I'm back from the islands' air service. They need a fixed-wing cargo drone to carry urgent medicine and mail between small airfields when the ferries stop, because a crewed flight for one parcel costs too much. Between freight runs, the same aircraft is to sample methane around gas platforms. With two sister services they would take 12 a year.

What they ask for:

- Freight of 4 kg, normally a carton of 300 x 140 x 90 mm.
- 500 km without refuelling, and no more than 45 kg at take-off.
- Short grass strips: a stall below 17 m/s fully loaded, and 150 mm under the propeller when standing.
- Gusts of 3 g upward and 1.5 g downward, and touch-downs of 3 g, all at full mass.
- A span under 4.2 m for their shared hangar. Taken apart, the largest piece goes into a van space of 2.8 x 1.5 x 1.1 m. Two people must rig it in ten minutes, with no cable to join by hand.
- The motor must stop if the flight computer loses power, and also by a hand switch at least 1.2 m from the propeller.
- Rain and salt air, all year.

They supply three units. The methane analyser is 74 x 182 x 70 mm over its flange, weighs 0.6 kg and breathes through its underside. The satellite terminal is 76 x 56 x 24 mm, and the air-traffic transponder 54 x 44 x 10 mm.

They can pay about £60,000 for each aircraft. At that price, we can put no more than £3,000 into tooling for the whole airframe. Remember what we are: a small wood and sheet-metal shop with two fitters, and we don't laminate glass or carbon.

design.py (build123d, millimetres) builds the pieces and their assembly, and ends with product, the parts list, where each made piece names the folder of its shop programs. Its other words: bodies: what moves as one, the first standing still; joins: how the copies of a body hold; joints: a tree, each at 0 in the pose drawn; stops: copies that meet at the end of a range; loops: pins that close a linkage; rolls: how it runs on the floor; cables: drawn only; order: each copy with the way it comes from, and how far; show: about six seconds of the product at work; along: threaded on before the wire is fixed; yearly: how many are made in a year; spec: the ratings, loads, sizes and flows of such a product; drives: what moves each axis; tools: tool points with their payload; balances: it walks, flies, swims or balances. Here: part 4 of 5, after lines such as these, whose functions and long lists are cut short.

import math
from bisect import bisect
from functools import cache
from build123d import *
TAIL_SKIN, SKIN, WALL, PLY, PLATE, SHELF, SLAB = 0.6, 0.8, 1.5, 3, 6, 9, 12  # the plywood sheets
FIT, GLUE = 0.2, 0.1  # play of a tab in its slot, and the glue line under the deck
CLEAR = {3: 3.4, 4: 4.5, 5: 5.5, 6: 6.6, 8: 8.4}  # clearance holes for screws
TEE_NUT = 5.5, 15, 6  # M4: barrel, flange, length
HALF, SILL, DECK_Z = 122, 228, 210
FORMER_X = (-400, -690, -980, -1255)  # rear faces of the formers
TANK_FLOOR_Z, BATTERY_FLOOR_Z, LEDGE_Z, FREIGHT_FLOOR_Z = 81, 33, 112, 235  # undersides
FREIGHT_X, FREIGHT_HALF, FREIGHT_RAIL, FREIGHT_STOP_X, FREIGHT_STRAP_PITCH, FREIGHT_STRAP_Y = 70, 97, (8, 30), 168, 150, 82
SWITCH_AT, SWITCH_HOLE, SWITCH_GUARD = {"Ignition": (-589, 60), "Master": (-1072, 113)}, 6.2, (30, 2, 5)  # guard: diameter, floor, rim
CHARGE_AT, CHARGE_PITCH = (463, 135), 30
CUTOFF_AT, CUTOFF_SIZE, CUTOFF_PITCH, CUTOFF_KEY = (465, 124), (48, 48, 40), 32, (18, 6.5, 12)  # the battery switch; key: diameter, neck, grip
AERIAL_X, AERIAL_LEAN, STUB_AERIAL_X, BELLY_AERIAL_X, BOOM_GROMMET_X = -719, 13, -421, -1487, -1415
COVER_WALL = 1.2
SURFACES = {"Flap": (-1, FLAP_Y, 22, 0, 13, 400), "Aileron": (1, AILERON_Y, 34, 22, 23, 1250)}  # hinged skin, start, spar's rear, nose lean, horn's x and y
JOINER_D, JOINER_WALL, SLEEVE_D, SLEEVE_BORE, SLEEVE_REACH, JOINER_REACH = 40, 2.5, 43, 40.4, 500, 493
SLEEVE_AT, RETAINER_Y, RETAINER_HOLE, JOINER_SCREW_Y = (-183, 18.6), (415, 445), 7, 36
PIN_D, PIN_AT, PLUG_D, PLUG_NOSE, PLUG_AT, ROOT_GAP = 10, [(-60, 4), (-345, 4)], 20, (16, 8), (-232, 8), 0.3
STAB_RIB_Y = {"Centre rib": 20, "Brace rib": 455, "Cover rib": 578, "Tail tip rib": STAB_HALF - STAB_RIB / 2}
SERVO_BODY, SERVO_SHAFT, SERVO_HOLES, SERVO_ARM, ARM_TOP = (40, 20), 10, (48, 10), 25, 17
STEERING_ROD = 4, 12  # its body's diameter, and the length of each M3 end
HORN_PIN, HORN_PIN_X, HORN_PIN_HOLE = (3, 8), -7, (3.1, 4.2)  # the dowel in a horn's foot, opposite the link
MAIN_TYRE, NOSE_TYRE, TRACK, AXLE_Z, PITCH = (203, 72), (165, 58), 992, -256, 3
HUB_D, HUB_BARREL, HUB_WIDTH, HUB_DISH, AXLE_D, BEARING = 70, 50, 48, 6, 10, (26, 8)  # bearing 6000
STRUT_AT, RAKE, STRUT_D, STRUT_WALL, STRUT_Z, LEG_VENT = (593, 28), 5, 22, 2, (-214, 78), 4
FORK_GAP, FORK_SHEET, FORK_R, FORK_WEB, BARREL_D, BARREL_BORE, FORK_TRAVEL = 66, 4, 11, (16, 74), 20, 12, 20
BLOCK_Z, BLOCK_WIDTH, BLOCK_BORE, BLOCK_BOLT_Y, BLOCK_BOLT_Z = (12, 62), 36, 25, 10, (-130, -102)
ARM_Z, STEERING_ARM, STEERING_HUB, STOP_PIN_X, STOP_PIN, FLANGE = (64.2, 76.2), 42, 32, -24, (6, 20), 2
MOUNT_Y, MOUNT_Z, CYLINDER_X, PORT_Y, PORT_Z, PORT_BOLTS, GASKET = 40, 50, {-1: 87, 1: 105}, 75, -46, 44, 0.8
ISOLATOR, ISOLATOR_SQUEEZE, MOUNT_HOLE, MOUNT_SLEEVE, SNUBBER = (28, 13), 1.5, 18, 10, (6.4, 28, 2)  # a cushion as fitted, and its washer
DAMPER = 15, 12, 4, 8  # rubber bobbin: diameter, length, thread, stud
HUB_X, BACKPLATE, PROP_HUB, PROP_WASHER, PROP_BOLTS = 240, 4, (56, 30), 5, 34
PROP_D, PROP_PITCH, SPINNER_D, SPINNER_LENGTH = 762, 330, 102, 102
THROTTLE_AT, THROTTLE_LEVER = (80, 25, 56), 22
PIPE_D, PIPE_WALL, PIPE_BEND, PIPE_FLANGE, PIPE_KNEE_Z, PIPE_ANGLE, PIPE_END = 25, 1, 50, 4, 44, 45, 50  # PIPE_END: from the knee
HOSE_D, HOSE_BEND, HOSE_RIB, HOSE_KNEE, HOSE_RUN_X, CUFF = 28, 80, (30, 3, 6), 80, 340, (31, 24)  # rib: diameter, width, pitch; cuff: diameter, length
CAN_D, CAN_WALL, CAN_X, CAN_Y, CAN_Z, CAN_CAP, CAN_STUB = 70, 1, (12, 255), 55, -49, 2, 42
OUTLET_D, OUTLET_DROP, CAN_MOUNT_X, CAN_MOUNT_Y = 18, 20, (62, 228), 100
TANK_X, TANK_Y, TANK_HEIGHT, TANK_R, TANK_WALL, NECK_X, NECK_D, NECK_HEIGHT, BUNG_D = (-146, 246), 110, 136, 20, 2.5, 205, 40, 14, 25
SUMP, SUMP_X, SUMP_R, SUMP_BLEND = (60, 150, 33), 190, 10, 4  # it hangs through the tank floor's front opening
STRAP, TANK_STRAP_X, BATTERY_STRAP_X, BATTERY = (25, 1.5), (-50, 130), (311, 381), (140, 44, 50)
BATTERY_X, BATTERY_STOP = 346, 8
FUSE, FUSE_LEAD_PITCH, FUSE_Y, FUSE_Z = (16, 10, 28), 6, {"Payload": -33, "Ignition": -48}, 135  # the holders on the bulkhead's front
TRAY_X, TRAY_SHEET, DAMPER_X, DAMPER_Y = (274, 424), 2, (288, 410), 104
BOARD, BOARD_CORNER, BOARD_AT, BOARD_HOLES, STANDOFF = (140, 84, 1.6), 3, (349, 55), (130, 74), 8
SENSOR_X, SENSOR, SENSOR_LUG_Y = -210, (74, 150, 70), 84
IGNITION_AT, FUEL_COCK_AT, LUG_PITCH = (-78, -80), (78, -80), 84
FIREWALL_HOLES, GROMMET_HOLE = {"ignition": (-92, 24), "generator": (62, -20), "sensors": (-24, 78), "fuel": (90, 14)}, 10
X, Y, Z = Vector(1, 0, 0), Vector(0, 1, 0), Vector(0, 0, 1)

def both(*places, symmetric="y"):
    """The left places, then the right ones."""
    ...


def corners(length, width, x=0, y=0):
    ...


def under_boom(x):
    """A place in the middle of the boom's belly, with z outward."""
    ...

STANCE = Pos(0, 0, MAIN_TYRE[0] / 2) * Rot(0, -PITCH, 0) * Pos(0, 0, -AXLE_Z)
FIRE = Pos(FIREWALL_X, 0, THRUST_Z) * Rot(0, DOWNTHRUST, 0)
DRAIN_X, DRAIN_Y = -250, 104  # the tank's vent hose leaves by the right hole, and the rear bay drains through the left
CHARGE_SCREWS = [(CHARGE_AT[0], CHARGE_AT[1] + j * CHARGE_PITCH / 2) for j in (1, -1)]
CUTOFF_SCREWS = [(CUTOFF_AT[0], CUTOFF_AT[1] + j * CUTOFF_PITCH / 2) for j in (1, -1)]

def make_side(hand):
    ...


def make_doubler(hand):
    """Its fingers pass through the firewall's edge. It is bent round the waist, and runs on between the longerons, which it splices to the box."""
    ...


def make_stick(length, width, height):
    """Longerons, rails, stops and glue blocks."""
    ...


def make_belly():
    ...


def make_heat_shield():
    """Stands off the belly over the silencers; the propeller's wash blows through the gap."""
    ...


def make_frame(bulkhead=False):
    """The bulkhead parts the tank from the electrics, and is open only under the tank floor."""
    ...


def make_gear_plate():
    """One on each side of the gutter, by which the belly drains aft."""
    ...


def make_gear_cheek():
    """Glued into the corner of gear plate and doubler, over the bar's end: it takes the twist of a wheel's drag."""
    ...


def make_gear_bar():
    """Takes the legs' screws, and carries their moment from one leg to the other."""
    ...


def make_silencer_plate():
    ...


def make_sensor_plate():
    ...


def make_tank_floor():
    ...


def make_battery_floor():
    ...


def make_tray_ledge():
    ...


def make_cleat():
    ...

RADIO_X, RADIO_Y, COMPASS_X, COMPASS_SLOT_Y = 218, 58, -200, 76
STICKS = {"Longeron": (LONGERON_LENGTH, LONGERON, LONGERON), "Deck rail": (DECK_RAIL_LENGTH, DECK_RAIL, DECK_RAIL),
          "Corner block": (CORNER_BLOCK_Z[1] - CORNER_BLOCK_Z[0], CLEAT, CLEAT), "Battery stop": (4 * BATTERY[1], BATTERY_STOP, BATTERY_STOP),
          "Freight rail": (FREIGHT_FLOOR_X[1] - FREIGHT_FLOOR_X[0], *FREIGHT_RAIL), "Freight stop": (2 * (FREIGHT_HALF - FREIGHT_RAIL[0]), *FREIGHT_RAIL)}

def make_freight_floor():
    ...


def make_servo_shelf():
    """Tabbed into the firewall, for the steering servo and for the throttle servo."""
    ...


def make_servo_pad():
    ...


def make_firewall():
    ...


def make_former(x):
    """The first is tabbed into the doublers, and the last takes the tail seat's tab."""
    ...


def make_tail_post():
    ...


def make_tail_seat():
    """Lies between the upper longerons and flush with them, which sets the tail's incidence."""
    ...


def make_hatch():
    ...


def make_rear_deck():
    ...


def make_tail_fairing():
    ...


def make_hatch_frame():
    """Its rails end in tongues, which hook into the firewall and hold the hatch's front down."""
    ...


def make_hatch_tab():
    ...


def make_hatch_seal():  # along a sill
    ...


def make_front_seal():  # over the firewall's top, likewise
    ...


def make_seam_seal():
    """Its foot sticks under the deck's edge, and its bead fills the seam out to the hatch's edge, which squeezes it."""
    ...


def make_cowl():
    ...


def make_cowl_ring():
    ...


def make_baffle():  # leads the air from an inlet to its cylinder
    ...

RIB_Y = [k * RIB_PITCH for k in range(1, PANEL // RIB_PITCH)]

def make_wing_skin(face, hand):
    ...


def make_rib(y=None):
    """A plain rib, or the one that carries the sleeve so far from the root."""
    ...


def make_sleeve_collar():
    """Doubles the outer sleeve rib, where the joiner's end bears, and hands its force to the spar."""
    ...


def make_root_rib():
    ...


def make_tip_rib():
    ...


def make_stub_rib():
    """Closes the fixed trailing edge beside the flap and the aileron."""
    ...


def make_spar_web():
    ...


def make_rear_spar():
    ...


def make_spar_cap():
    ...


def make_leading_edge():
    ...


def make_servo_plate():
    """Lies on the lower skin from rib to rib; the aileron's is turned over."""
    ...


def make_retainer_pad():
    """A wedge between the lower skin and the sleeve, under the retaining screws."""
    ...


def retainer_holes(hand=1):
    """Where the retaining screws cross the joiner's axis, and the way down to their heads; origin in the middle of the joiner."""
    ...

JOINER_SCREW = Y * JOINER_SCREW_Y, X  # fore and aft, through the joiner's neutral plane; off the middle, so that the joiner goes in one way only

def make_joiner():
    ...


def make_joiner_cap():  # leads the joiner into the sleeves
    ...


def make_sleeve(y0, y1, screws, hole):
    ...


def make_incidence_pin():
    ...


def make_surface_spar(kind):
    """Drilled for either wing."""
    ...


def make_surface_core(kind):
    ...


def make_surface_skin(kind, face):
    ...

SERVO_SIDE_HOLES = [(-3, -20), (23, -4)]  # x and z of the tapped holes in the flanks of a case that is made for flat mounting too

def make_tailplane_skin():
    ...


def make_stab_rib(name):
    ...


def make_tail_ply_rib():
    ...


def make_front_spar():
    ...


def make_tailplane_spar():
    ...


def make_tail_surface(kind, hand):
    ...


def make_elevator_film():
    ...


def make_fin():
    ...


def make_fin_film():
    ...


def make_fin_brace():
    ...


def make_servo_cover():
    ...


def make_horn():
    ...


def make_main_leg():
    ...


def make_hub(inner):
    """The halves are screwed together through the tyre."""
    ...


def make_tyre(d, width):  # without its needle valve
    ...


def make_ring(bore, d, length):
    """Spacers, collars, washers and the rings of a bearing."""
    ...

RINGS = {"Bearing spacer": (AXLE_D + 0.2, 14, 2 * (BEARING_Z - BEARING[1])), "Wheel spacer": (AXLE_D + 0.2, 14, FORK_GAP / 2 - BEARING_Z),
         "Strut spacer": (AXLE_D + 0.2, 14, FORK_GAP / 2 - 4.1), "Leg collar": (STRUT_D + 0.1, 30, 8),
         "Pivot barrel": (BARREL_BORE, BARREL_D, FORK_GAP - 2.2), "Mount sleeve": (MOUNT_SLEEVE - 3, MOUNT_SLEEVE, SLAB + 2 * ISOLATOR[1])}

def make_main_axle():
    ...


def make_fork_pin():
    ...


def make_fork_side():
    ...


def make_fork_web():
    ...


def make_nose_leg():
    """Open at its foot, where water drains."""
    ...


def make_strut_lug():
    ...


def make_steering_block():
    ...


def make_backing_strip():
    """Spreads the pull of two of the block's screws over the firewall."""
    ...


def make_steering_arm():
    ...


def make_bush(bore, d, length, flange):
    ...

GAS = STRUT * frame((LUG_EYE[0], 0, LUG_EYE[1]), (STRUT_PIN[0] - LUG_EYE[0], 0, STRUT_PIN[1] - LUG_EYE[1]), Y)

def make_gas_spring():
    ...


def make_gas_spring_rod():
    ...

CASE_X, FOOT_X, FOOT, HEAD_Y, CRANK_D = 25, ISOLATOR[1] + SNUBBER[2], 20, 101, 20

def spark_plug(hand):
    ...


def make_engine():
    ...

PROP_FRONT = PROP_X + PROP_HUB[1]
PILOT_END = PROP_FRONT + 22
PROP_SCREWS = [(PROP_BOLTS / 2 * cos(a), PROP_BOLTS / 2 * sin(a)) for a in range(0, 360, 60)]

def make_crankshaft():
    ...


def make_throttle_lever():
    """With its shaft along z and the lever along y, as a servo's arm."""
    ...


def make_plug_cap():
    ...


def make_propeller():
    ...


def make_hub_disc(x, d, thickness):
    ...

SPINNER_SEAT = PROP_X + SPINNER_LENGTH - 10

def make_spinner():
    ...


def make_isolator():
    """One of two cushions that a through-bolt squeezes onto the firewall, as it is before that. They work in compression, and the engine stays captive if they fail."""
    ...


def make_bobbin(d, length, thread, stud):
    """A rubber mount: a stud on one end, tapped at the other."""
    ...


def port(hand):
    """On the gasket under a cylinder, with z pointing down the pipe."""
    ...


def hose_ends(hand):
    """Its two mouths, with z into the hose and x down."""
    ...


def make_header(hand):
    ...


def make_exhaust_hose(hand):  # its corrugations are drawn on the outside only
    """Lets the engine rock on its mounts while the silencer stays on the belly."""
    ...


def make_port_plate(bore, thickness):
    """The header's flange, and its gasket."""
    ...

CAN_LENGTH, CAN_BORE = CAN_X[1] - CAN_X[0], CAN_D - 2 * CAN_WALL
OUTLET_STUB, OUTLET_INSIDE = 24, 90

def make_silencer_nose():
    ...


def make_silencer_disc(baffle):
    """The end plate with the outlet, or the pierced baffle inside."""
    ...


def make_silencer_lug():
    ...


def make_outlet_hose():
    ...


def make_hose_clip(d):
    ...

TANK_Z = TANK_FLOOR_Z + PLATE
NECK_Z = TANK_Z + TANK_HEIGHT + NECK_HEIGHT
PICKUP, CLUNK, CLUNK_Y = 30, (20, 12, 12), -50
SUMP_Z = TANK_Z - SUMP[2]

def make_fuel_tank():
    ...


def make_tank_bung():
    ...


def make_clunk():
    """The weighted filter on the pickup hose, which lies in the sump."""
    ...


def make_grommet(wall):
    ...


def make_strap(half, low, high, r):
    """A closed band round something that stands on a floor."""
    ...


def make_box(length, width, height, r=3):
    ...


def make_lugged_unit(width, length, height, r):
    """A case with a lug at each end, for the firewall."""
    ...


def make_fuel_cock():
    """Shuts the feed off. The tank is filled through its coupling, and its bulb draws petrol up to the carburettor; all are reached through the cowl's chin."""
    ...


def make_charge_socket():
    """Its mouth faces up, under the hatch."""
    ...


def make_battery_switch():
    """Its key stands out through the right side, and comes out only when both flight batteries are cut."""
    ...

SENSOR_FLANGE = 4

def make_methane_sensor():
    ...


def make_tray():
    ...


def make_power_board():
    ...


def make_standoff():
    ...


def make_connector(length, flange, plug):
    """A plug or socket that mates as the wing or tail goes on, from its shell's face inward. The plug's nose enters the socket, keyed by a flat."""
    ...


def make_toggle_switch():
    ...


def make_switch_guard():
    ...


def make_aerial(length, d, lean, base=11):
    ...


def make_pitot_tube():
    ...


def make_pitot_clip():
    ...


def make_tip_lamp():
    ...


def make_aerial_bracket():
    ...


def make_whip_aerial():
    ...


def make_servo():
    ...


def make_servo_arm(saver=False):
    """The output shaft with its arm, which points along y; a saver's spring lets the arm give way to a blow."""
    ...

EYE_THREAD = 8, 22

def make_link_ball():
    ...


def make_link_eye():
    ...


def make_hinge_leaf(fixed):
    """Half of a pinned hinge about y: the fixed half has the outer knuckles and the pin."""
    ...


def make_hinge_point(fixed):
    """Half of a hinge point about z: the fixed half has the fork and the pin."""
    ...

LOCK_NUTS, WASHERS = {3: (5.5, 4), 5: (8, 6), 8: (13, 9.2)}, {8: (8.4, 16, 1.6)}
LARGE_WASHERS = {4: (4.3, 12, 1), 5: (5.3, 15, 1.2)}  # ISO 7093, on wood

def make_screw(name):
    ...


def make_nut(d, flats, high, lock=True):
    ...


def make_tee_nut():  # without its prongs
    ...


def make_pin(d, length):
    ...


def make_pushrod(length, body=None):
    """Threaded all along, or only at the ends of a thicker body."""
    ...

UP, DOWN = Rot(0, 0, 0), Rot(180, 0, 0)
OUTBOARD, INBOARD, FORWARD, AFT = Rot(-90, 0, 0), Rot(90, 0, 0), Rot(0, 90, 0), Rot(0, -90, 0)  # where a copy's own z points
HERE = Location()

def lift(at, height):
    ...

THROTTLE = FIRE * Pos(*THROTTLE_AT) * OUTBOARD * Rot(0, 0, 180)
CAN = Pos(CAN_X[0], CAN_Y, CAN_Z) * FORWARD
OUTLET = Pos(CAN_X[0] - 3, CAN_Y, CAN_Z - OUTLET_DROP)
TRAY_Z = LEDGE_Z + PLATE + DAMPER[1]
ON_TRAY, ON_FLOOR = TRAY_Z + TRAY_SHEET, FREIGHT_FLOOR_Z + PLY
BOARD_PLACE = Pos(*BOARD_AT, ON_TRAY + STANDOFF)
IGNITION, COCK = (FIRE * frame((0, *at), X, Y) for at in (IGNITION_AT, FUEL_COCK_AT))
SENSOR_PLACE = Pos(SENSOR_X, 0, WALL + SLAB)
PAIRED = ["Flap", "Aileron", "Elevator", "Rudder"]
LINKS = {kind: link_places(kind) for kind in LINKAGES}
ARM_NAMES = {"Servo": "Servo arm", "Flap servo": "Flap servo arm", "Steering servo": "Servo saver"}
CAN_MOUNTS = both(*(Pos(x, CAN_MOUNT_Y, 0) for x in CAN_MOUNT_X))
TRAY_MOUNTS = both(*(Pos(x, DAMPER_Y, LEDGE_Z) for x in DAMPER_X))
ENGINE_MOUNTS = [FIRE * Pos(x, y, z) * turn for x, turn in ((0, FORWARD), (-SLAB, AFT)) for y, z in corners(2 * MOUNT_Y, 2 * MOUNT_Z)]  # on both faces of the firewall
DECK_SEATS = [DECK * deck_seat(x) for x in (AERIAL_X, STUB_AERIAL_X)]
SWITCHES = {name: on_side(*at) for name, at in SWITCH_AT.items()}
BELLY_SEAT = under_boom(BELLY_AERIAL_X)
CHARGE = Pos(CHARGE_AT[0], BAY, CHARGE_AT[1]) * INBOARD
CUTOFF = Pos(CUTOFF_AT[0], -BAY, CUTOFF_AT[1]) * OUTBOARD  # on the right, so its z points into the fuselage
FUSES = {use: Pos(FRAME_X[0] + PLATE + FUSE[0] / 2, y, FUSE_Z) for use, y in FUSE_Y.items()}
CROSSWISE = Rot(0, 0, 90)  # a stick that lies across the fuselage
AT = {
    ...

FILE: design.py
    "Gas spring": [GAS], "Gas spring rod": [GAS], "Clevis screw": [GAS * Pos(-5, 0, 0) * AFT], "Clevis nut": [GAS * Pos(5, 0, 0) * FORWARD],
    # Engine and exhaust
    "Engine": [FIRE], "Crankshaft": [FIRE], "Throttle lever": [THROTTLE], "Plug cap": [FIRE * spark_plug(j) for j in (1, -1)],
    "Isolator": ENGINE_MOUNTS, "Engine washer": [lift(at, ISOLATOR[1]) for at in ENGINE_MOUNTS],
    "Mount sleeve": [lift(at, -SLAB - ISOLATOR[1]) for at in ENGINE_MOUNTS[:4]], "Engine screw": [lift(at, FOOT_X) for at in ENGINE_MOUNTS[4:]],
    "Backplate": [FIRE], "Propeller": [FIRE], "Propeller washer": [FIRE], "Spinner": [FIRE], "Spinner screw": [FIRE * Pos(SPINNER_SEAT, 0, 0) * FORWARD],
    "Propeller screw": [FIRE * Pos(PROP_FRONT + PROP_WASHER, y, z) * FORWARD for y, z in PROP_SCREWS],
    "Left header": [HERE], "Right header": [HERE], "Exhaust flange": [port(1), port(-1)], "Exhaust gasket": [lift(port(hand), -GASKET) for hand in (1, -1)],
    "Exhaust screw": [port(hand) * Pos(0, j * PORT_BOLTS / 2, PIPE_FLANGE) for hand in (1, -1) for j in (1, -1)],

    "Silencer tube": both(CAN), "Silencer nose": both(lift(CAN, CAN_LENGTH)), "Silencer end": both(CAN), "Silencer baffle": both(lift(CAN, OUTLET_INSIDE - 6)),
    "Outlet stub": both(CAN * Pos(OUTLET_DROP, 0, OUTLET_INSIDE) * DOWN), "Silencer lug": [lift(at, -DAMPER[1]) * Rot(0, 0, 180 * (k > 1)) for k, at in enumerate(CAN_MOUNTS)],
    "Left exhaust hose": [HERE], "Right exhaust hose": [HERE], "Exhaust clip": [lift(at, 7) for hand in (1, -1) for at in hose_ends(hand)],
    "Outlet hose": both(OUTLET), "Outlet clip": both(CAN * Pos(OUTLET_DROP, 0, -14)),
    "Damper": [*(at * DOWN for at in CAN_MOUNTS), *(lift(at, PLATE) for at in TRAY_MOUNTS)],
    "Damper screw": [*(lift(at, -DAMPER[1] - CAN_CAP) * DOWN for at in CAN_MOUNTS), *(lift(at, PLATE + DAMPER[1] + TRAY_SHEET) for at in TRAY_MOUNTS)],
    # Fuel and electrics
    "Fuel tank": [HERE], "Grommet": [Pos(DRAIN_X, -DRAIN_Y, 0), under_boom(BOOM_GROMMET_X) * DOWN], "Tank bung": [Pos(NECK_X, 0, NECK_Z)], "Tank strap": [Pos(x, 0, 0) for x in TANK_STRAP_X],
    "Clunk": [Pos(SUMP_X, CLUNK_Y, SUMP_Z + TANK_WALL) * CROSSWISE],
    "Firewall grommet": [FIRE * Pos(0, y, z) * AFT for y, z in FIREWALL_HOLES.values()],
    "Fuel cock": [COCK], "Ignition box": [IGNITION], "Unit screw": [at * Pos(0, j * LUG_PITCH / 2, 2) for at in (IGNITION, COCK) for j in (1, -1)],
    **{name: [Pos(BATTERY_X, k * BATTERY[1] / 2, BATTERY_FLOOR_Z + PLY) for k in ks] for name, ks in (("Flight battery", (3, 1)), ("Payload battery", (-1,)), ("Ignition battery", (-3,)))},
    "Battery strap": [Pos(x, 0, 0) for x in BATTERY_STRAP_X], "Fuse holder": list(FUSES.values()),
    "Avionics tray": [Pos(0, 0, TRAY_Z)], "Power board": [BOARD_PLACE], "Standoff": [BOARD_PLACE * Pos(x, y, -STANDOFF) for x, y in corners(*BOARD_HOLES)],
    "Board screw": [BOARD_PLACE * Pos(x, y, z) * turn for z, turn in ((BOARD[2], UP), (-STANDOFF - TRAY_SHEET, DOWN)) for x, y in corners(*BOARD_HOLES)],
    "Autopilot": [Pos(328, -20, ON_TRAY)], "Regulator": [Pos(328, -72, ON_TRAY)], "Receiver": [Pos(402, -12, ON_TRAY)], "Ignition cut": [Pos(388, -70, ON_TRAY)],
    "Satellite terminal": [Pos(RADIO_X, -RADIO_Y, ON_FLOOR)], "Transponder": [Pos(RADIO_X, RADIO_Y, ON_FLOOR)], "Position receiver": [Pos(COMPASS_X, 0, ON_FLOOR)],
    "Methane sensor": [SENSOR_PLACE], "Sensor screw": [SENSOR_PLACE * Pos(x, y, SENSOR_FLANGE) for x, y in corners(60, 2 * SENSOR_LUG_Y)],
    **{f"{name} switch": [lift(at, -WALL)] for name, at in SWITCHES.items()}, "Switch guard": list(SWITCHES.values()),
    "Charge socket": [CHARGE], "Battery switch": [CUTOFF],
    "Socket screw": [*(Pos(x, HALF, z) * OUTBOARD for x, z in CHARGE_SCREWS), *(Pos(x, -HALF, z) * INBOARD for x, z in CUTOFF_SCREWS)],
    "Deck aerial": DECK_SEATS[:1], "Stub aerial": DECK_SEATS[1:], "Belly aerial": [BELLY_SEAT],
    "Panel nut": [*(lift(at, -COVER_WALL - 0.03) * DOWN for at in DECK_SEATS), lift(BELLY_SEAT, -WALL) * DOWN, *(lift(at, SWITCH_GUARD[1]) for at in SWITCHES.values())],
}

# Machine screws and studs that have no lock nut take thread lock, and the exhaust screws a high-temperature grade; the wing and joiner screws are threaded to the head
SCREWS = {"Floor screw": "TAPPING 2.9x16", "Hatch screw": "ISO7380 M4x12", "Cowl screw": "TAPPING 2.9x13", "Retaining screw": "ISO7380 M5x55", "Tip screw": "TAPPING 2.2x6.5",
          "Tail screw": "ISO7380 M4x30", "Fin screw": "TAPPING 3.5x19", "Brace screw": "ISO7380 M3x16", "Brace foot screw": "TAPPING 2.9x19", "Cover screw": "TAPPING 2.9x13",
          "Rudder servo screw": "ISO7380 M3x6", "Link screw": "ISO4762 M3x12", "Servo screw": "TAPPING 2.9x13", "Wing horn screw": "ISO7380 M4x30",
          "Elevator horn screw": "ISO7380 M4x20", "Rudder horn screw": "ISO7380 M4x16", "Leg screw": "ISO7380 M6x35", "Block screw": "ISO4762 M5x25",
          "Arm screw": "ISO4762 M4x35", "Fork screw": "ISO7380 M5x12", "Clevis screw": "ISO7380 M5x16", "Engine screw": "ISO4762 M6x60", "Spinner screw": "ISO4762 M5x50",
          "Propeller screw": "ISO4762 M5x50", "Exhaust screw": "ISO4762 M5x12", "Damper screw": "ISO7380 M4x8", "Unit screw": "TAPPING 2.9x13", "Board screw": "ISO7380 M3x5",
          "Sensor screw": "TAPPING 2.9x16", "Hub screw": "ISO4762 M3x25", "Joiner screw": "ISO7380 M5x45", "Socket screw": "ISO7380 M3x10"}


def placed(name, piece=None):
    """The copies of a piece, as the aircraft stands on its wheels."""
    piece = piece or make_screw(SCREWS[name])
    return [STANCE * at * piece for at in AT[name]]


if __name__ == "__main__":
    assembly = Compound(children=[
        *placed("Left side", make_side(1)),  # Left side
        *placed("Right side", make_side(-1)),  # Right side
        *placed("Left doubler", make_doubler(1)),  # Left doubler
        *placed("Right doubler", make_doubler(-1)),  # Right doubler
        *placed("Belly", make_belly()),  # Belly
        *placed("Firewall", make_firewall()),  # Firewall
        *placed("Cowl ring", make_cowl_ring()),  # Cowl ring
        *placed("Corner block", make_stick(*STICKS["Corner block"])),  # Corner block
        *placed("Bulkhead", make_frame(bulkhead=True)),  # Bulkhead
        *placed("Frame", make_frame()),  # Frame
        *placed("Former A", make_former(FORMER_X[0])),  # Former A
        *placed("Former B", make_former(FORMER_X[1])),  # Former B
        *placed("Former C", make_former(FORMER_X[2])),  # Former C
        *placed("Former D", make_former(FORMER_X[3])),  # Former D
        *placed("Tail post", make_tail_post()),  # Tail post
        *placed("Tail seat", make_tail_seat()),  # Tail seat
        *placed("Longeron", make_stick(*STICKS["Longeron"])),  # Longeron
        *placed("Deck rail", make_stick(*STICKS["Deck rail"])),  # Deck rail
        *placed("Gear plate", make_gear_plate()),  # Gear plate
        *placed("Gear bar", make_gear_bar()),  # Gear bar
        *placed("Gear cheek", make_gear_cheek()),  # Gear cheek
        *placed("Silencer plate", make_silencer_plate()),  # Silencer plate
        *placed("Sensor plate", make_sensor_plate()),  # Sensor plate
        *placed("Heat shield", make_heat_shield()),  # Heat shield
        *placed("Tank floor", make_tank_floor()),  # Tank floor
        *placed("Battery floor", make_battery_floor()),  # Battery floor
        *placed("Battery stop", make_stick(*STICKS["Battery stop"])),  # Battery stop
        *placed("Tray ledge", make_tray_ledge()),  # Tray ledge
        *placed("Cleat", make_cleat()),  # Cleat
        *placed("Freight floor", make_freight_floor()),  # Freight floor
        *placed("Freight rail", make_stick(*STICKS["Freight rail"])),  # Freight rail
        *placed("Freight stop", make_stick(*STICKS["Freight stop"])),  # Freight stop
        *placed("Floor screw"),  # Floor screw
        *placed("Freight strap", make_strap(FREIGHT_STRAP_Y, FREIGHT_FLOOR_Z, ON_FLOOR, 0.2)),  # Freight strap
        *placed("Servo shelf", make_servo_shelf()),  # Servo shelf
        *placed("Servo pad", make_servo_pad()),  # Servo pad
        *placed("Fuselage sleeve", make_sleeve(-HALF, HALF, [JOINER_SCREW], CLEAR[5])),  # Fuselage sleeve
        *placed("Joiner", make_joiner()),  # Joiner
        *placed("Joiner cap", make_joiner_cap()),  # Joiner cap
        *placed("Joiner screw"),  # Joiner screw
        *placed("T-nut", make_tee_nut()),  # T-nut
        *placed("Rear deck", make_rear_deck()),  # Rear deck
        *placed("Tail fairing", make_tail_fairing()),  # Tail fairing
        *placed("Hatch", make_hatch()),  # Hatch
        *placed("Hatch frame", make_hatch_frame()),  # Hatch frame
        *placed("Hatch tab", make_hatch_tab()),  # Hatch tab
        *placed("Hatch screw"),  # Hatch screw
        *placed("Hatch seal", make_hatch_seal()),  # Hatch seal
        *placed("Front seal", make_front_seal()),  # Front seal
        *placed("Seam seal", make_seam_seal()),  # Seam seal
        *placed("Cowl", make_cowl()),  # Cowl
        *placed("Baffle", make_baffle()),  # Baffle
        *placed("Cowl screw"),  # Cowl screw
        *placed("Left upper skin", make_wing_skin(1, 1)),  # Left upper skin
        *placed("Right upper skin", make_wing_skin(1, -1)),  # Right upper skin
        *placed("Left lower skin", make_wing_skin(-1, 1)),  # Left lower skin
        *placed("Right lower skin", make_wing_skin(-1, -1)),  # Right lower skin
        *placed("Root rib", make_root_rib()),  # Root rib
        *placed("Tip rib", make_tip_rib()),  # Tip rib
        *placed("Rib", make_rib()),  # Rib
        *placed("Sleeve rib A", make_rib(RIB_Y[0])),  # Sleeve rib A
        *placed("Sleeve rib B", make_rib(RIB_Y[1])),  # Sleeve rib B
        *placed("Sleeve rib C", make_rib(RIB_Y[2])),  # Sleeve rib C
        *placed("Sleeve collar", make_sleeve_collar()),  # Sleeve collar
        *placed("Stub rib", make_stub_rib()),  # Stub rib
        *placed("Spar web", make_spar_web()),  # Spar web
        *placed("Rear spar", make_rear_spar()),  # Rear spar
        *placed("Spar cap", make_spar_cap()),  # Spar cap
        *placed("Leading edge", make_leading_edge()),  # Leading edge
        *placed("Servo plate", make_servo_plate()),  # Servo plate
        *placed("Retainer pad", make_retainer_pad()),  # Retainer pad
        *placed("Retaining washer", make_ring(*LARGE_WASHERS[5])),  # Retaining washer
        *placed("Retaining screw"),  # Retaining screw
        *placed("Wing sleeve", make_sleeve(HALF + ROOT_GAP, HALF + SLEEVE_REACH, retainer_holes(), RETAINER_HOLE)),  # Wing sleeve
        *placed("Incidence pin", make_incidence_pin()),  # Incidence pin
        *placed("Wing plug", make_connector(22, PLATE, plug=True)),  # Wing plug
        *placed("Wing socket", make_connector(22, WALL + PLY, plug=False)),  # Wing socket
        *placed("Flap spar", make_surface_spar("Flap")),  # Flap spar
        *placed("Flap core", make_surface_core("Flap")),  # Flap core
        *placed("Aileron spar", make_surface_spar("Aileron")),  # Aileron spar
        *placed("Aileron core", make_surface_core("Aileron")),  # Aileron core
        *placed("Flap upper skin", make_surface_skin("Flap", 1)),  # Flap upper skin
        *placed("Flap lower skin", make_surface_skin("Flap", -1)),  # Flap lower skin
        *placed("Aileron upper skin", make_surface_skin("Aileron", 1)),  # Aileron upper skin
        *placed("Aileron lower skin", make_surface_skin("Aileron", -1)),  # Aileron lower skin
        *placed("Hinge fixed leaf", make_hinge_leaf(True)),  # Hinge fixed leaf
        *placed("Hinge moving leaf", make_hinge_leaf(False)),  # Hinge moving leaf
        *placed("Pitot tube", make_pitot_tube()),  # Pitot tube
        *placed("Pitot clip", make_pitot_clip()),  # Pitot clip
        *placed("Tip lamp", make_tip_lamp()),  # Tip lamp
        *placed("Aerial bracket", make_aerial_bracket()),  # Aerial bracket
        *placed("Whip aerial", make_whip_aerial()),  # Whip aerial
        *placed("Aerial nut", make_nut(10, 14, 3, lock=False)),  # Aerial nut
        *placed("Tip screw"),  # Tip screw
        *placed("Tailplane skin", make_tailplane_skin()),  # Tailplane skin
        *placed("Tailplane spar", make_tailplane_spar()),  # Tailplane spar
        *placed("Centre rib", make_stab_rib("Centre rib")),  # Centre rib
        *placed("Brace rib", make_stab_rib("Brace rib")),  # Brace rib
        *placed("Cover rib", make_stab_rib("Cover rib")),  # Cover rib
        *placed("Tail tip rib", make_stab_rib("Tail tip rib")),  # Tail tip rib
        *placed("Tail rib", make_tail_ply_rib()),  # Tail rib
        *placed("Front spar", make_front_spar()),  # Front spar
        *placed("Tail plug", make_connector(10, TAIL_SKIN, plug=True)),  # Tail plug
        *placed("Tail socket", make_connector(22, PLATE, plug=False)),  # Tail socket
        *placed("Tail washer", make_ring(*LARGE_WASHERS[4])),  # Tail washer
        *placed("Tail screw"),  # Tail screw
        *placed("Left elevator", make_tail_surface("Elevator", -1)),  # Left elevator
        *placed("Right elevator", make_tail_surface("Elevator", 1)),  # Right elevator
        *placed("Left rudder", make_tail_surface("Rudder", 1)),  # Left rudder
        *placed("Right rudder", make_tail_surface("Rudder", -1)),  # Right rudder
        *placed("Elevator film", make_elevator_film()),  # Elevator film
        *placed("Fin", make_fin()),  # Fin
        *placed("Fin film", make_fin_film()),  # Fin film
        *placed("Fin screw"),  # Fin screw
        *placed("Fin brace", make_fin_brace()),  # Fin brace
        *placed("Brace screw"),  # Brace screw
        *placed("Brace nut", make_nut(3, *LOCK_NUTS[3])),  # Brace nut
        *placed("Brace foot screw"),  # Brace foot screw
        *placed("Hinge point fork", make_hinge_point(True)),  # Hinge point fork
        *placed("Hinge point tongue", make_hinge_point(False)),  # Hinge point tongue
        *placed("Servo cover", make_servo_cover()),  # Servo cover
        *placed("Cover screw"),  # Cover screw
        *placed("Rudder servo screw"),  # Rudder servo screw
        *placed("Servo", make_servo()),  # Servo
        *placed("Servo arm", make_servo_arm()),  # Servo arm
        *placed("Flap servo", make_servo()),  # Flap servo
        *placed("Flap servo arm", make_servo_arm()),  # Flap servo arm
        *placed("Steering servo", make_servo()),  # Steering servo
        *placed("Servo saver", make_servo_arm(saver=True)),  # Servo saver
        *placed("Link ball", make_link_ball()),  # Link ball
        *placed("Link eye", make_link_eye()),  # Link eye
        *placed("Link screw"),  # Link screw
        *placed("Servo screw"),  # Servo screw
        *placed("Flap pushrod", make_pushrod(LINKS["Flap"][7])),  # Flap pushrod
        *placed("Aileron pushrod", make_pushrod(LINKS["Aileron"][7])),  # Aileron pushrod
        *placed("Elevator pushrod", make_pushrod(LINKS["Elevator"][7])),  # Elevator pushrod
        *placed("Rudder pushrod", make_pushrod(LINKS["Rudder"][7])),  # Rudder pushrod
        *placed("Throttle pushrod", make_pushrod(LINKS["Throttle"][7])),  # Throttle pushrod
        *placed("Steering pushrod", make_pushrod(LINKS["Steering"][7], STEERING_ROD)),  # Steering pushrod
        *placed("Horn", make_horn()),  # Horn
        *placed("Horn pin", make_pin(*HORN_PIN)),  # Horn pin
        *placed("Horn washer", make_ring(*LARGE_WASHERS[4])),  # Horn washer
        *placed("Wing horn screw"),  # Wing horn screw
        *placed("Elevator horn screw"),  # Elevator horn screw
        *placed("Rudder horn screw"),  # Rudder horn screw
        *placed("Main leg", make_main_leg()),  # Main leg
        *placed("Leg screw"),  # Leg screw
        *placed("Main axle", make_main_axle()),  # Main axle
        *placed("Axle washer", make_ring(*WASHERS[8])),  # Axle washer
        *placed("Axle nut", make_nut(8, *LOCK_NUTS[8])),  # Axle nut
        *placed("Outer hub", make_hub(False)),  # Outer hub
        *placed("Inner hub", make_hub(True)),  # Inner hub
        *placed("Hub screw"),  # Hub screw
        *placed("Main tyre", make_tyre(*MAIN_TYRE)),  # Main tyre
        *placed("Nose tyre", make_tyre(*NOSE_TYRE)),  # Nose tyre
        *placed("Bearing inner ring", make_ring(AXLE_D, 15.1, BEARING[1])),  # Bearing inner ring
        *placed("Bearing outer ring", make_ring(15.2, *BEARING)),  # Bearing outer ring
        *placed("Bearing spacer", make_ring(*RINGS["Bearing spacer"])),  # Bearing spacer
        *placed("Wheel spacer", make_ring(*RINGS["Wheel spacer"])),  # Wheel spacer
        *placed("Strut spacer", make_ring(*RINGS["Strut spacer"])),  # Strut spacer
        *placed("Steering block", make_steering_block()),  # Steering block
        *placed("Stop pin", make_pin(*STOP_PIN)),  # Stop pin
        *placed("Backing strip", make_backing_strip()),  # Backing strip
        *placed("Block screw"),  # Block screw
        *placed("Steering bush", make_bush(STRUT_D + 0.1, BLOCK_BORE + 0.04, 15, (32, FLANGE))),  # Steering bush
        *placed("Nose leg", make_nose_leg()),  # Nose leg
        *placed("Leg collar", make_ring(*RINGS["Leg collar"])),  # Leg collar
        *placed("Strut lug", make_strut_lug()),  # Strut lug
        *placed("Steering arm", make_steering_arm()),  # Steering arm
        *placed("Arm screw"),  # Arm screw
        *placed("Pivot barrel", make_ring(*RINGS["Pivot barrel"])),  # Pivot barrel
        *placed("Pivot bush", make_bush(AXLE_D + 0.06, BARREL_BORE + 0.04, 12, (18, 1))),  # Pivot bush
        *placed("Fork side", make_fork_side()),  # Fork side
        *placed("Fork web", make_fork_web()),  # Fork web
        *placed("Fork pin", make_fork_pin()),  # Fork pin
        *placed("Fork screw"),  # Fork screw
        *placed("Gas spring", make_gas_spring()),  # Gas spring
        *placed("Gas spring rod", make_gas_spring_rod()),  # Gas spring rod
        *placed("Clevis screw"),  # Clevis screw
        *placed("Clevis nut", make_nut(5, *LOCK_NUTS[5])),  # Clevis nut
        *placed("Engine", make_engine()),  # Engine
        *placed("Crankshaft", make_crankshaft()),  # Crankshaft
        *placed("Throttle lever", make_throttle_lever()),  # Throttle lever
        *placed("Plug cap", make_plug_cap()),  # Plug cap
        *placed("Isolator", make_isolator()),  # Isolator
        *placed("Mount sleeve", make_ring(*RINGS["Mount sleeve"])),  # Mount sleeve
        *placed("Engine washer", make_ring(*SNUBBER)),  # Engine washer
        *placed("Engine screw"),  # Engine screw
        *placed("Backplate", make_hub_disc(HUB_X, SPINNER_D, BACKPLATE)),  # Backplate
        *placed("Propeller", make_propeller()),  # Propeller
        *placed("Propeller washer", make_hub_disc(PROP_FRONT, 50, PROP_WASHER)),  # Propeller washer
        *placed("Spinner", make_spinner()),  # Spinner
        *placed("Spinner screw"),  # Spinner screw
        *placed("Propeller screw"),  # Propeller screw
        *placed("Left header", make_header(1)),  # Left header
        *placed("Right header", make_header(-1)),  # Right header
        *placed("Exhaust flange", make_port_plate(PIPE_D + FIT, PIPE_FLANGE)),  # Exhaust flange
        *placed("Exhaust gasket", make_port_plate(PIPE_D - 2 * PIPE_WALL, GASKET)),  # Exhaust gasket
        *placed("Exhaust screw"),  # Exhaust screw
        *placed("Silencer tube", make_ring(CAN_BORE, CAN_D, CAN_LENGTH)),  # Silencer tube
        *placed("Silencer nose", make_silencer_nose()),  # Silencer nose
        *placed("Silencer end", make_silencer_disc(False)),  # Silencer end
        *placed("Silencer baffle", make_silencer_disc(True)),  # Silencer baffle
        *placed("Outlet stub", make_ring(OUTLET_D - 2, OUTLET_D, OUTLET_INSIDE + OUTLET_STUB)),  # Outlet stub
        *placed("Silencer lug", make_silencer_lug()),  # Silencer lug
        *placed("Left exhaust hose", make_exhaust_hose(1)),  # Left exhaust hose
        *placed("Right exhaust hose", make_exhaust_hose(-1)),  # Right exhaust hose
        *placed("Outlet hose", make_outlet_hose()),  # Outlet hose
        *placed("Exhaust clip", make_hose_clip(CUFF[0])),  # Exhaust clip
        *placed("Outlet clip", make_hose_clip(OUTLET_D + 4)),  # Outlet clip
        *placed("Damper", make_bobbin(*DAMPER)),  # Damper
        *placed("Damper screw"),  # Damper screw
        *placed("Fuel tank", make_fuel_tank()),  # Fuel tank
        *placed("Grommet", make_grommet(WALL)),  # Grommet
        *placed("Tank bung", make_tank_bung()),  # Tank bung
        *placed("Tank strap", make_strap(TANK_Y, TANK_FLOOR_Z, TANK_Z + TANK_HEIGHT, TANK_R)),  # Tank strap
        *placed("Clunk", make_clunk()),  # Clunk
        *placed("Firewall grommet", make_grommet(SLAB)),  # Firewall grommet
        *placed("Fuel cock", make_fuel_cock()),  # Fuel cock
        *placed("Ignition box", make_lugged_unit(44, 68, 25, 3)),  # Ignition box
        *placed("Unit screw"),  # Unit screw
        *placed("Flight battery", make_box(*BATTERY)),  # Flight battery
        *placed("Payload battery", make_box(*BATTERY)),  # Payload battery
        *placed("Ignition battery", make_box(*BATTERY)),  # Ignition battery
        *placed("Battery strap", make_strap(2 * BATTERY[1], BATTERY_FLOOR_Z, BATTERY_FLOOR_Z + PLY + BATTERY[2], 0.2)),  # Battery strap
        *placed("Avionics tray", make_tray()),  # Avionics tray
        *placed("Power board", make_power_board()),  # Power board
        *placed("Standoff", make_standoff()),  # Standoff
        *placed("Board screw"),  # Board screw
        *placed("Autopilot", make_box(95, 44, 30)),  # Autopilot
        *placed("Regulator", make_box(70, 44, 22)),  # Regulator
        *placed("Receiver", make_box(30, 46, 15)),  # Receiver
        *placed("Ignition cut", make_box(22, 44, 10)),  # Ignition cut
        *placed("Fuse holder", make_box(*FUSE, 1)),  # Fuse holder
        *placed("Satellite terminal", make_box(76, 56, 24)),  # Satellite terminal
        *placed("Transponder", make_box(54, 44, 10)),  # Transponder
        *placed("Position receiver", make_box(42, 42, 14, 12)),  # Position receiver
        *placed("Methane sensor", make_methane_sensor()),  # Methane sensor
        *placed("Sensor screw"),  # Sensor screw
        *placed("Ignition switch", make_toggle_switch()),  # Ignition switch
        *placed("Master switch", make_toggle_switch()),  # Master switch
        *placed("Switch guard", make_switch_guard()),  # Switch guard
        *placed("Charge socket", make_charge_socket()),  # Charge socket
        *placed("Battery switch", make_battery_switch()),  # Battery switch
        *placed("Socket screw"),  # Socket screw
        *placed("Deck aerial", make_aerial(112, 7, AERIAL_LEAN - 4)),  # Deck aerial
        *placed("Stub aerial", make_aerial(28, 4, -4)),  # Stub aerial
        *placed("Belly aerial", make_aerial(65, 1.5, AERIAL_LEAN, 24)),  # Belly aerial
        *placed("Panel nut", make_nut(6, 10, 3.2, lock=False)),  # Panel nut
    ])

# ---------------------------------------------------------------- the product

WHITE, ORANGE, BLACK = "white paint", "#e8431c paint", "black plastic"
ALUMINIUM, STAINLESS, STEEL = "aluminium 6061-T6", "stainless steel 304", "structural steel S355"
PITCHES = {3: 0.5, 4: 0.7, 5: 0.8, 6: 1, 8: 1.25, 10: 1}


def made(material, finish, *names):
    return {name: {"folder": name.lower().replace(" ", "_"), "material": material, "finish": finish} for name in names}


def bought(name, finish, material, grams, *threads):
    return {"bought": name, "finish": finish, "material": material, "grams": grams} | ({"threads": list(threads)} if threads else {})


def thread(d, start, direction, length, male=False):
    return {"male": male, "d": d, "pitch": PITCHES[d], "from": list(Vector(start)), "to": list(Vector(start) + Vector(direction) * length)}


def rubber_mount(d, length, size, stud, grams):
    return bought(f"silicone bobbin mount {d} x {length} M{size} x {stud}", "black rubber", "silicone", grams,
                  thread(size, (0, 0, 0), -Z, stud, male=True), thread(size, (0, 0, length), -Z, size + 3))


ENGINE = "flat-twin two-stroke petrol motor 170 cc 10 kW with carburettor, 80 W generator, and sensors for speed and head temperature"
# One motor in two gearings: rated and stall torque in N m, and degrees a second. It draws 3 A at the first torque and 8 A at the second
SERVO_RATINGS = {"Servo": (1.5, 4, 660), "Flap servo": (2.6, 7, 380), "Steering servo": (2.6, 7, 380)}
SERVO_NAMES = {name: f"digital brushless servo 7.4 V {stall} N m with {'spring servo saver' if 'Steering' in name else 'arm'}, splash-proof" for name, (_, stall, _) in SERVO_RATINGS.items()}
GAS_SPRING, BALL_LINK, LEAF_HINGE, HINGE_POINT = "oil-damped gas spring 300 N with clevis and eye", "ball link M3", "pinned nylon hinge 14 x 32", "hinge point 3.5 x 40"
PIECES = {
    **made("plywood", WHITE, "Left side", "Right side", "Belly", "Tail post", "Left upper skin", "Right upper skin", "Tip rib", "Stub rib",
           "Flap upper skin", "Aileron upper skin", "Tailplane skin", "Rear spar"),
    **made("plywood", ORANGE, "Firewall", "Left lower skin", "Right lower skin", "Flap lower skin", "Aileron lower skin"),
    **made("plywood", "plywood", "Left doubler", "Right doubler", "Cowl ring", "Bulkhead", "Frame", "Former A", "Former B", "Former C", "Former D", "Tail seat", "Gear plate", "Gear cheek",
           "Silencer plate", "Sensor plate", "Tank floor", "Battery floor", "Tray ledge", "Freight floor", "Servo shelf", "Servo pad", "Hatch frame", "Hatch tab", "Root rib", "Rib",
           "Sleeve rib A", "Sleeve rib B", "Sleeve rib C", "Sleeve collar", "Spar web", "Servo plate", "Retainer pad", "Tail rib"),
    **made("spruce", "spruce", *STICKS, "Cleat", "Spar cap", "Leading edge", "Front spar", *STAB_RIB_Y),
    **made("spruce", WHITE, "Flap spar", "Aileron spar", "Tailplane spar"),
    **made("cedar", WHITE, "Fin", "Left elevator", "Right elevator", "Left rudder", "Right rudder"),
    **made("foam", "white plastic", "Flap core", "Aileron core"),
    **made("PET", "translucent white plastic", "Fin film"), **made("PET", "white plastic", "Elevator film"),
    **made("PPSU", ORANGE, "Cowl"),  # scuffed and primed; it bears the engine's heat and petrol as glass-epoxy does, which the shop can't lay up
    **made("PC", ORANGE, "Hatch", "Rear deck"), **made("resin", ORANGE, "Tail fairing"),
    **made("ASA", BLACK, "Pitot clip", "Joiner cap"), **made("HDPE", "#e9e6da plastic", "Fuel tank"),
    **made("phenolic laminate", "#6b4426 plastic", "Fuselage sleeve", "Wing sleeve", "Baffle", "Avionics tray"), **made("phenolic laminate", WHITE, "Servo cover"),
    **made("aluminium 7075-T6", WHITE, "Main leg"), **made("aluminium 7075-T6", "aluminium", "Joiner", "Gear bar"),
    **made(ALUMINIUM, "aluminium", "Incidence pin", "Outer hub", "Inner hub", "Bearing spacer", "Wheel spacer", "Strut spacer", "Steering block", "Steering arm", "Backing strip",
           "Silencer tube", "Silencer nose", "Silencer end", "Silencer baffle", "Silencer lug", "Outlet stub"),
    **made(ALUMINIUM, WHITE, "Fork side", "Fork web"), **made(ALUMINIUM, "black anodised aluminium", "Horn"),
    **made("aluminium 5052-H32", WHITE, "Fin brace"), **made("aluminium 5052-H32", "aluminium", "Aerial bracket", "Heat shield"),
    **made(STEEL, WHITE, "Nose leg", "Leg collar", "Strut lug", "Pivot barrel"),
    **made("alloy steel 42CrMo4", "zinc steel", "Main axle"),
    **made(STAINLESS, "stainless steel", "Fork pin", "Mount sleeve", "Exhaust flange"), **made(STAINLESS, "#7a6e64 stainless steel", "Left header", "Right header"),
    **made("FR4", "green plastic", "Power board"),
    **{name: {"bought": size, "material": STAINLESS, "finish": "stainless steel"} for name, size in (SCREWS | {
        "Horn pin": "ISO2338 {}x{}".format(*HORN_PIN), "Axle washer": "ISO7089 M8", "Stop pin": "ISO2338 {}x{}".format(*STOP_PIN),
        "Panel nut": "ISO4035 M6", "Brace nut": "ISO10511 M3", "Clevis nut": "ISO7040 M5", "Axle nut": "ISO7040 M8", **{f"{kind} pushrod": f"ROD M3x{LINKS[kind][7]}" for kind in (*PAIRED, "Throttle")}}).items()},
    "Steering pushrod": bought(f"linkage rod {STEERING_ROD[0]} x {LINKS['Steering'][7]} with M3 ends", "stainless steel", STAINLESS, 10,
                               *(thread(3, (0, 0, z), Z * j, STEERING_ROD[1], male=True) for z, j in ((0, -1), (-LINKS["Steering"][7], 1)))),
    **{name: bought("large washer M4, 12 x 1", "stainless steel", STAINLESS, 0.8) for name in ("Tail washer", "Horn washer")},
    "Retaining washer": bought("large washer M5, 15 x 1.2", "stainless steel", STAINLESS, 1.5), "Engine washer": bought("snubbing washer M6, 28 x 2", "stainless steel", STAINLESS, 9),
    "Bearing inner ring": {"bought": "BEARING 6000"}, "Bearing outer ring": {"bought": "BEARING 6000"},  # sealed, 2RS
    "Engine": bought(ENGINE, "aluminium", "aluminium A356", 3250, *(thread(6, (FOOT_X, y, z), X, FOOT) for y, z in corners(2 * MOUNT_Y, 2 * MOUNT_Z)),
                     *(thread(5, (x, hand * PORT_Y + j * PORT_BOLTS / 2, PORT_Z), Z, 12) for hand, x in CYLINDER_X.items() for j in (1, -1))),

    "Crankshaft": bought(ENGINE, "steel", "alloy steel 42CrMo4", 750, thread(5, (PILOT_END, 0, 0), -X, 16), *(thread(5, (HUB_X, y, z), -X, 14) for y, z in PROP_SCREWS)),
    "Throttle lever": bought(ENGINE, "steel", STAINLESS, 8, thread(3, (0, THROTTLE_LEVER, 0), -Z, 3.5)),
    "Plug cap": bought("screened spark plug cap", "steel", STAINLESS, 20),
    "Ignition box": bought("twin electronic ignition 7.4 V 1 A", "aluminium", ALUMINIUM, 170),
    "Propeller": bought("carbon propeller 30 x 13", BLACK, "carbon fibre", 300),
    "Spinner": bought("spinner cone 102 mm", "chrome", ALUMINIUM, 110), "Backplate": bought("spinner backplate 102 mm", "chrome", ALUMINIUM, 80),
    "Propeller washer": bought("propeller washer 50 mm", "aluminium", ALUMINIUM, 23),
    "Isolator": bought("silicone cushion 28 x 14.5 with spigot, 40 Shore A, for a two-part captive mount", "black rubber", "silicone", 10), "Damper": rubber_mount(*DAMPER, 7),
    "Exhaust gasket": bought("exhaust port gasket 0.8, graphite on steel", "#4a4a4c steel", STEEL, 3),
    **{f"{side} exhaust hose": bought(f"corrugated stainless exhaust hose 25 x {length} with slit, graphite-lined cuffs", "#5e5148 stainless steel", STAINLESS, grams)
       for side, length, grams in (("Left", 350, 150), ("Right", 335, 145))},
    "Outlet hose": bought("silicone exhaust elbow 18 mm bore", "#14203a rubber", "silicone", 36),
    "Exhaust clip": bought("hose clip 32 mm", "stainless steel", STAINLESS, 8), "Outlet clip": bought("hose clip 22 mm", "stainless steel", STAINLESS, 7),
    "Main tyre": bought("pneumatic tyre 8 inch", "black rubber", "rubber", 430), "Nose tyre": bought("pneumatic tyre 6.5 inch", "black rubber", "rubber", 270),
    "Gas spring": bought(GAS_SPRING, "black paint", "steel C45", 65), "Gas spring rod": bought(GAS_SPRING, "chrome", "steel C45", 25),
    "Steering bush": bought("flanged plain bush 22 x 25 x 15", "#d8d2b4 plastic", "acetal (POM)", 4), "Pivot bush": bought("flanged plain bush 10 x 12 x 12", "#d8d2b4 plastic", "acetal (POM)", 1),
    "T-nut": bought("pronged T-nut M4", "stainless steel", STAINLESS, 2, thread(4, (0, 0, 1.2), -Z, TEE_NUT[2] + 1.2)),
    **{name: bought(kind, "#17567e plastic", ALUMINIUM, 70, *(thread(3, (x, j * SERVO_BODY[1] / 2, z), Y * -j, 5.5) for x, z in SERVO_SIDE_HOLES for j in (1, -1)))
       for name, kind in SERVO_NAMES.items()},
    **{ARM_NAMES[name]: bought(kind, "black anodised aluminium", ALUMINIUM, 16 if "saver" in kind else 8, thread(3, (0, SERVO_ARM, ARM_TOP), -Z, 4)) for name, kind in SERVO_NAMES.items()},
    "Link ball": bought(BALL_LINK, "stainless steel", STAINLESS, 1), "Link eye": bought(BALL_LINK, BLACK, "PA6-GF30", 1, thread(3, (EYE_THREAD[1], 0, 0), -X, EYE_THREAD[1] - EYE_THREAD[0])),
    **{name: bought(LEAF_HINGE, "white plastic", "PA6", 0.4) for name in ("Hinge fixed leaf", "Hinge moving leaf")},
    **{name: bought(HINGE_POINT, "white plastic", "PA6", 0.3) for name in ("Hinge point fork", "Hinge point tongue")},
    "Hatch seal": bought("self-adhesive foam sealing tape 4 x 3", "black rubber", "foam", 2), "Front seal": bought("self-adhesive foam sealing tape 8 x 3", "black rubber", "foam", 2),
    "Seam seal": bought("self-adhesive foam edge seal 6 x 3", "black rubber", "foam", 2),
    "Tank bung": bought("expanding tank bung 25 mm with pickup and vent tubes", "black rubber", "rubber NBR", 18),
    "Clunk": bought("weighted felt fuel filter for a 6 mm hose", "brass", "brass C360", 14),
    "Fuel cock": bought("petrol cock with dry-break filler coupling, primer bulb and flow meter", "aluminium", ALUMINIUM, 95),
    "Grommet": bought("grommet 6 x 10 for a 1.5 mm wall", "black rubber", "rubber NBR", 0.4), "Firewall grommet": bought("grommet 6 x 10 for a 12 mm wall", "black rubber", "rubber FKM", 1.5),
    "Freight strap": bought("hook-and-loop strap 25 x 750, folded down", "black fabric", "fabric", 16),
    "Tank strap": bought("hook-and-loop strap 25 x 900", "black fabric", "fabric", 19), "Battery strap": bought("hook-and-loop strap 25 x 600", "black fabric", "fabric", 13),
    **{f"{use} battery": bought("lithium battery 7.4 V 8 Ah 80 A with protection, balancer, fuse and thermistor", "#1f3f8f plastic", "PVC", 520) for use in ("Flight", "Payload", "Ignition")},
    "Standoff": bought("hexagon spacer M3 x 8", "brass", "brass C360", 1.3, thread(3, (0, 0, 0), Z, STANDOFF)),
    "Autopilot": bought("autopilot 5 V 3 W with inertial and pressure sensors", "#d9651a plastic", "ABS", 80),
    "Regulator": bought("generator regulator 8.4 V 80 W", "aluminium", ALUMINIUM, 95), "Receiver": bought("radio link 868 MHz 5 V with two aerial ports", BLACK, "ABS", 18),
    "Ignition cut": bought("opto-isolated ignition cut 7.4 V 5 A with voltage report", BLACK, "ABS", 15),
    "Fuse holder": bought("sealed in-line holder with cap and micro blade fuse 32 V 5 A", BLACK, "PA6", 6),
    **{f"{name} switch": bought("sealed two-pole locking toggle switch 28 V 5 A", "chrome", "brass C360", 6, thread(6, (0, 0, 0), Z, 8.9, male=True)) for name in SWITCHES},
    "Switch guard": bought("round switch guard 30 mm", BLACK, "PA6", 2),
    "Charge socket": bought("keyed charging socket 8-way 5 A, fused", BLACK, "PA6-GF30", 18, *(thread(3, (0, j * CHARGE_PITCH / 2, 0), Z, 8) for j in (1, -1))),
    "Battery switch": bought("sealed two-pole battery switch 12 V, 50 A and 100 A for 10 s on each pole, with a key that comes out when off", "#b3201a plastic", "PA6-GF30", 110,
                             *(thread(3, (0, j * CUTOFF_PITCH / 2, 0), Z, 8) for j in (1, -1))),
    "Satellite terminal": bought("Iridium satellite terminal 5 V 2.5 W", "#3b3f44 plastic", ALUMINIUM, 130),
    "Transponder": bought("mode S transponder 5 V 2 W", "#3b3f44 plastic", ALUMINIUM, 50), "Position receiver": bought("GNSS receiver with compass 5 V", BLACK, "ABS", 40),
    "Methane sensor": bought("methane laser spectrometer 10 Hz 7.4 V 2 W with sampling pump", "aluminium", ALUMINIUM, 600),
    **{f"{place} {end}": bought(f"keyed blind-mate {end} with floating insert, 4 x 13 A, 6 x 3 A and 1 coaxial", "chrome", "brass C360", 20) for place in ("Wing", "Tail") for end in ("plug", "socket")},
    "Deck aerial": bought("whip aerial 1090 MHz", BLACK, "TPU", 15, thread(6, (0, 0, 0), -Z, 9, male=True)),
    "Stub aerial": bought("stub aerial 1620 MHz", "steel", "brass C360", 9, thread(6, (0, 0, 0), -Z, 9, male=True)),
    "Belly aerial": bought("quarter-wave aerial 1090 MHz", "#7a1c12 plastic", "TPU", 8, thread(6, (0, 0, 0), -Z, 9, male=True)),
    "Whip aerial": bought("whip aerial 868 MHz with M10 bulkhead socket", BLACK, "TPU", 22, thread(10, (0, 0, 0), -Z, 12, male=True)),
    "Aerial nut": bought("aerial nut M10 x 1", "brass", "brass C360", 2, thread(10, (0, 0, 0), Z, 3)),
    "Tip lamp": bought("LED position lamp and strobe 7.4 V 3 W", BLACK, "PC", 30), "Pitot tube": bought("pitot-static probe 4 mm with airspeed sensor 5 V", "steel", STAINLESS, 6),
}


def copies(*names, share=0, of=1):
    """All copies of these pieces, or one of so many equal shares of each, such as the left half."""
    return [f"{name}-{k + 1}" for name in names for k in range(len(AT[name])) if k * of // len(AT[name]) == share]


def numbered(name, *numbers):
    return [f"{name}-{n}" for n in numbers]


def place_of(copy):
    name, _, number = copy.rpartition("-")
    return AT[name][int(number) - 1]


def world(vector):
    return [round(v, 4) for v in vector]


def joined(how, these, *others):
    """Joins the copies of one piece to those of others, share by share."""
    listed = lambda v: copies(v) if isinstance(v, str) else v
    pairs = [(listed(these), listed(other)) for other in others]
    return [[a[k * len(a) // n], b[k * len(b) // n], how] for a, b in pairs for n in [max(len(a), len(b))] for k in range(n)]


def glue(these, *others):
    return joined("glue", these, *others)


SIDES = ["Left", "Right"]
handed = lambda name: [f"{side} {name}-1" for side in SIDES]
FORMERS, RIBS = [f"Former {n}" for n in "ABCD"], ["Rib", "Sleeve rib A", "Sleeve rib B", "Sleeve rib C"]
BATTERIES, TRAY_UNITS, RADIOS = ["Flight battery", "Payload battery", "Ignition battery"], ["Autopilot", "Regulator", "Receiver", "Ignition cut"], ["Satellite terminal", "Transponder", "Position receiver"]
shares = lambda name, of, *which: [c for k in which for c in copies(name, share=k, of=of)]
JOINS = [
    # Fuselage; a T-nut is pressed until its prongs bite, and its screw draws it in
    *glue(handed("side"), handed("doubler"), "Belly", "Firewall", "Fuselage sleeve", "Tail post", "Tail seat", "Servo pad", "Longeron", "Rear deck", "Hatch seal", *FORMERS),
    *glue(handed("doubler"), "Firewall", "Corner block", "Gear plate", "Gear cheek", "Silencer plate", "Tank floor", "Battery floor", "Tray ledge", "Bulkhead", "Former A", "Longeron",
          *(numbered("Frame", n) for n in (1, 2))),
    *glue("Belly", "Firewall", "Gear plate", "Silencer plate", "Sensor plate", "Heat shield", "Bulkhead", "Frame", numbered("Longeron", 2, 4), *FORMERS), *glue("Gear plate", "Gear bar", "Gear cheek"),
    *glue(numbered("Longeron", 1, 3), "Tail seat", "Deck rail"), *glue("Tail seat", "Former D", "Tail post"),
    *glue("Rear deck", "Deck rail", "Seam seal", *FORMERS),  # with elastic adhesive: the deck grows more with heat than the wood, and carries no load
    *glue("Firewall", "Cowl ring", "Corner block", "Servo shelf", "Front seal"), *glue("Cleat", ["Bulkhead-1", "Frame-2"]), *glue("Joiner", "Joiner cap"),
    *glue("Freight floor", "Freight rail", "Freight stop"), *glue("Battery floor", "Battery stop"),
    *joined("press", shares("T-nut", 4, 0), "Silencer plate"), *joined("press", shares("T-nut", 4, 1), "Tray ledge"),
    *joined("press", shares("T-nut", 4, 2), "Tail seat"), *joined("press", shares("T-nut", 4, 3), "Hatch tab"),
    *glue("Hatch frame", "Hatch", "Hatch tab"), *glue("Cowl", "Baffle"), *glue("Tail fairing", "Tailplane skin"),
    # Wings, flaps and ailerons
    *(j for skin in ("upper skin", "lower skin") for j in glue(handed(skin), "Root rib", "Tip rib", "Stub rib", "Rear spar", "Leading edge", *RIBS)),
    *(j for rib in RIBS for j in glue(rib, "Spar web", "Rear spar")), *glue("Spar web", "Spar cap", "Root rib", "Sleeve collar"), *glue("Rear spar", "Root rib"),
    *glue("Sleeve collar", "Sleeve rib C"), *glue("Servo plate", [c for s in (0, 1) for c in (f"Sleeve rib B-{s + 1}", f"Rib-{7 * s + 4}")]),
    *glue(handed("upper skin"), numbered("Spar cap", 1, 3), shares("Hinge fixed leaf", 4, 1, 3)),
    *glue(handed("lower skin"), numbered("Spar cap", 2, 4), shares("Hinge fixed leaf", 4, 0, 2), "Servo plate", "Retainer pad"),
    *glue("Wing sleeve", "Root rib", "Sleeve collar", "Retainer pad", *RIBS[1:]), *glue("Root rib", "Incidence pin", "Wing plug"), *glue("Pitot tube", "Pitot clip"),
    *(j for k, kind in enumerate(SURFACES) for j in (*glue(f"{kind} spar", f"{kind} core", f"{kind} upper skin", f"{kind} lower skin", shares("Hinge moving leaf", 4, k, k + 2)),
                                                     *glue(f"{kind} core", f"{kind} upper skin", f"{kind} lower skin"))),
    # Tail
    *glue("Tailplane skin", "Tailplane spar", "Front spar", "Tail rib", *STAB_RIB_Y), *glue("Fin", "Fin film"), *glue(handed("elevator"), "Elevator film"),
    *glue("Tail plug", "Tailplane skin"), *glue("Tail socket", "Tail seat"), *glue("Wing socket", handed("doubler")),
    # A horn's foot is bonded to bare wood, clocked by its dowel and drawn down by its screw
    *glue("Horn", "Horn pin", [c for n, side in enumerate(SIDES, 1) for c in (*(f"{kind} lower skin-{n}" for kind in SURFACES), f"{side} elevator-1", f"{side} rudder-1")]),
    *glue(shares("Hinge point fork", 4, 0, 2), "Tailplane spar"), *glue(shares("Hinge point fork", 4, 1, 3), "Fin"),
    *glue(shares("Hinge point tongue", 4, 0, 2), handed("elevator")), *glue(shares("Hinge point tongue", 4, 1, 3), handed("rudder")),
    # Landing gear; all welds are TIG
    *joined("weld", "Nose leg", "Leg collar", "Strut lug", "Pivot barrel"), *joined("weld", "Fork side", "Fork web"),
    *joined("press", "Outer hub", numbered("Bearing outer ring", 1, 3, 5), copies("Main tyre", "Nose tyre")), *joined("press", "Inner hub", numbered("Bearing outer ring", 2, 4, 6)),
    *joined("press", "Steering block", "Steering bush", "Stop pin"), *joined("press", "Pivot barrel", "Pivot bush"),
    # Engine, exhaust and fuel
    *joined("press", "Engine", "Plug cap"),  # a spring in the cap catches the plug's terminal
    *joined("weld", "Exhaust flange", handed("header")),
    *joined("weld", "Silencer tube", "Silencer nose", "Silencer end", "Silencer lug"), *joined("weld", "Outlet stub", "Silencer end", "Silencer baffle"),
    *joined("press", "Outlet hose", "Outlet stub"),
    *joined("press", handed("exhaust hose"), "Silencer nose", handed("header")),  # its lined cuffs slide on by hand, and the clips squeeze them onto both pipes
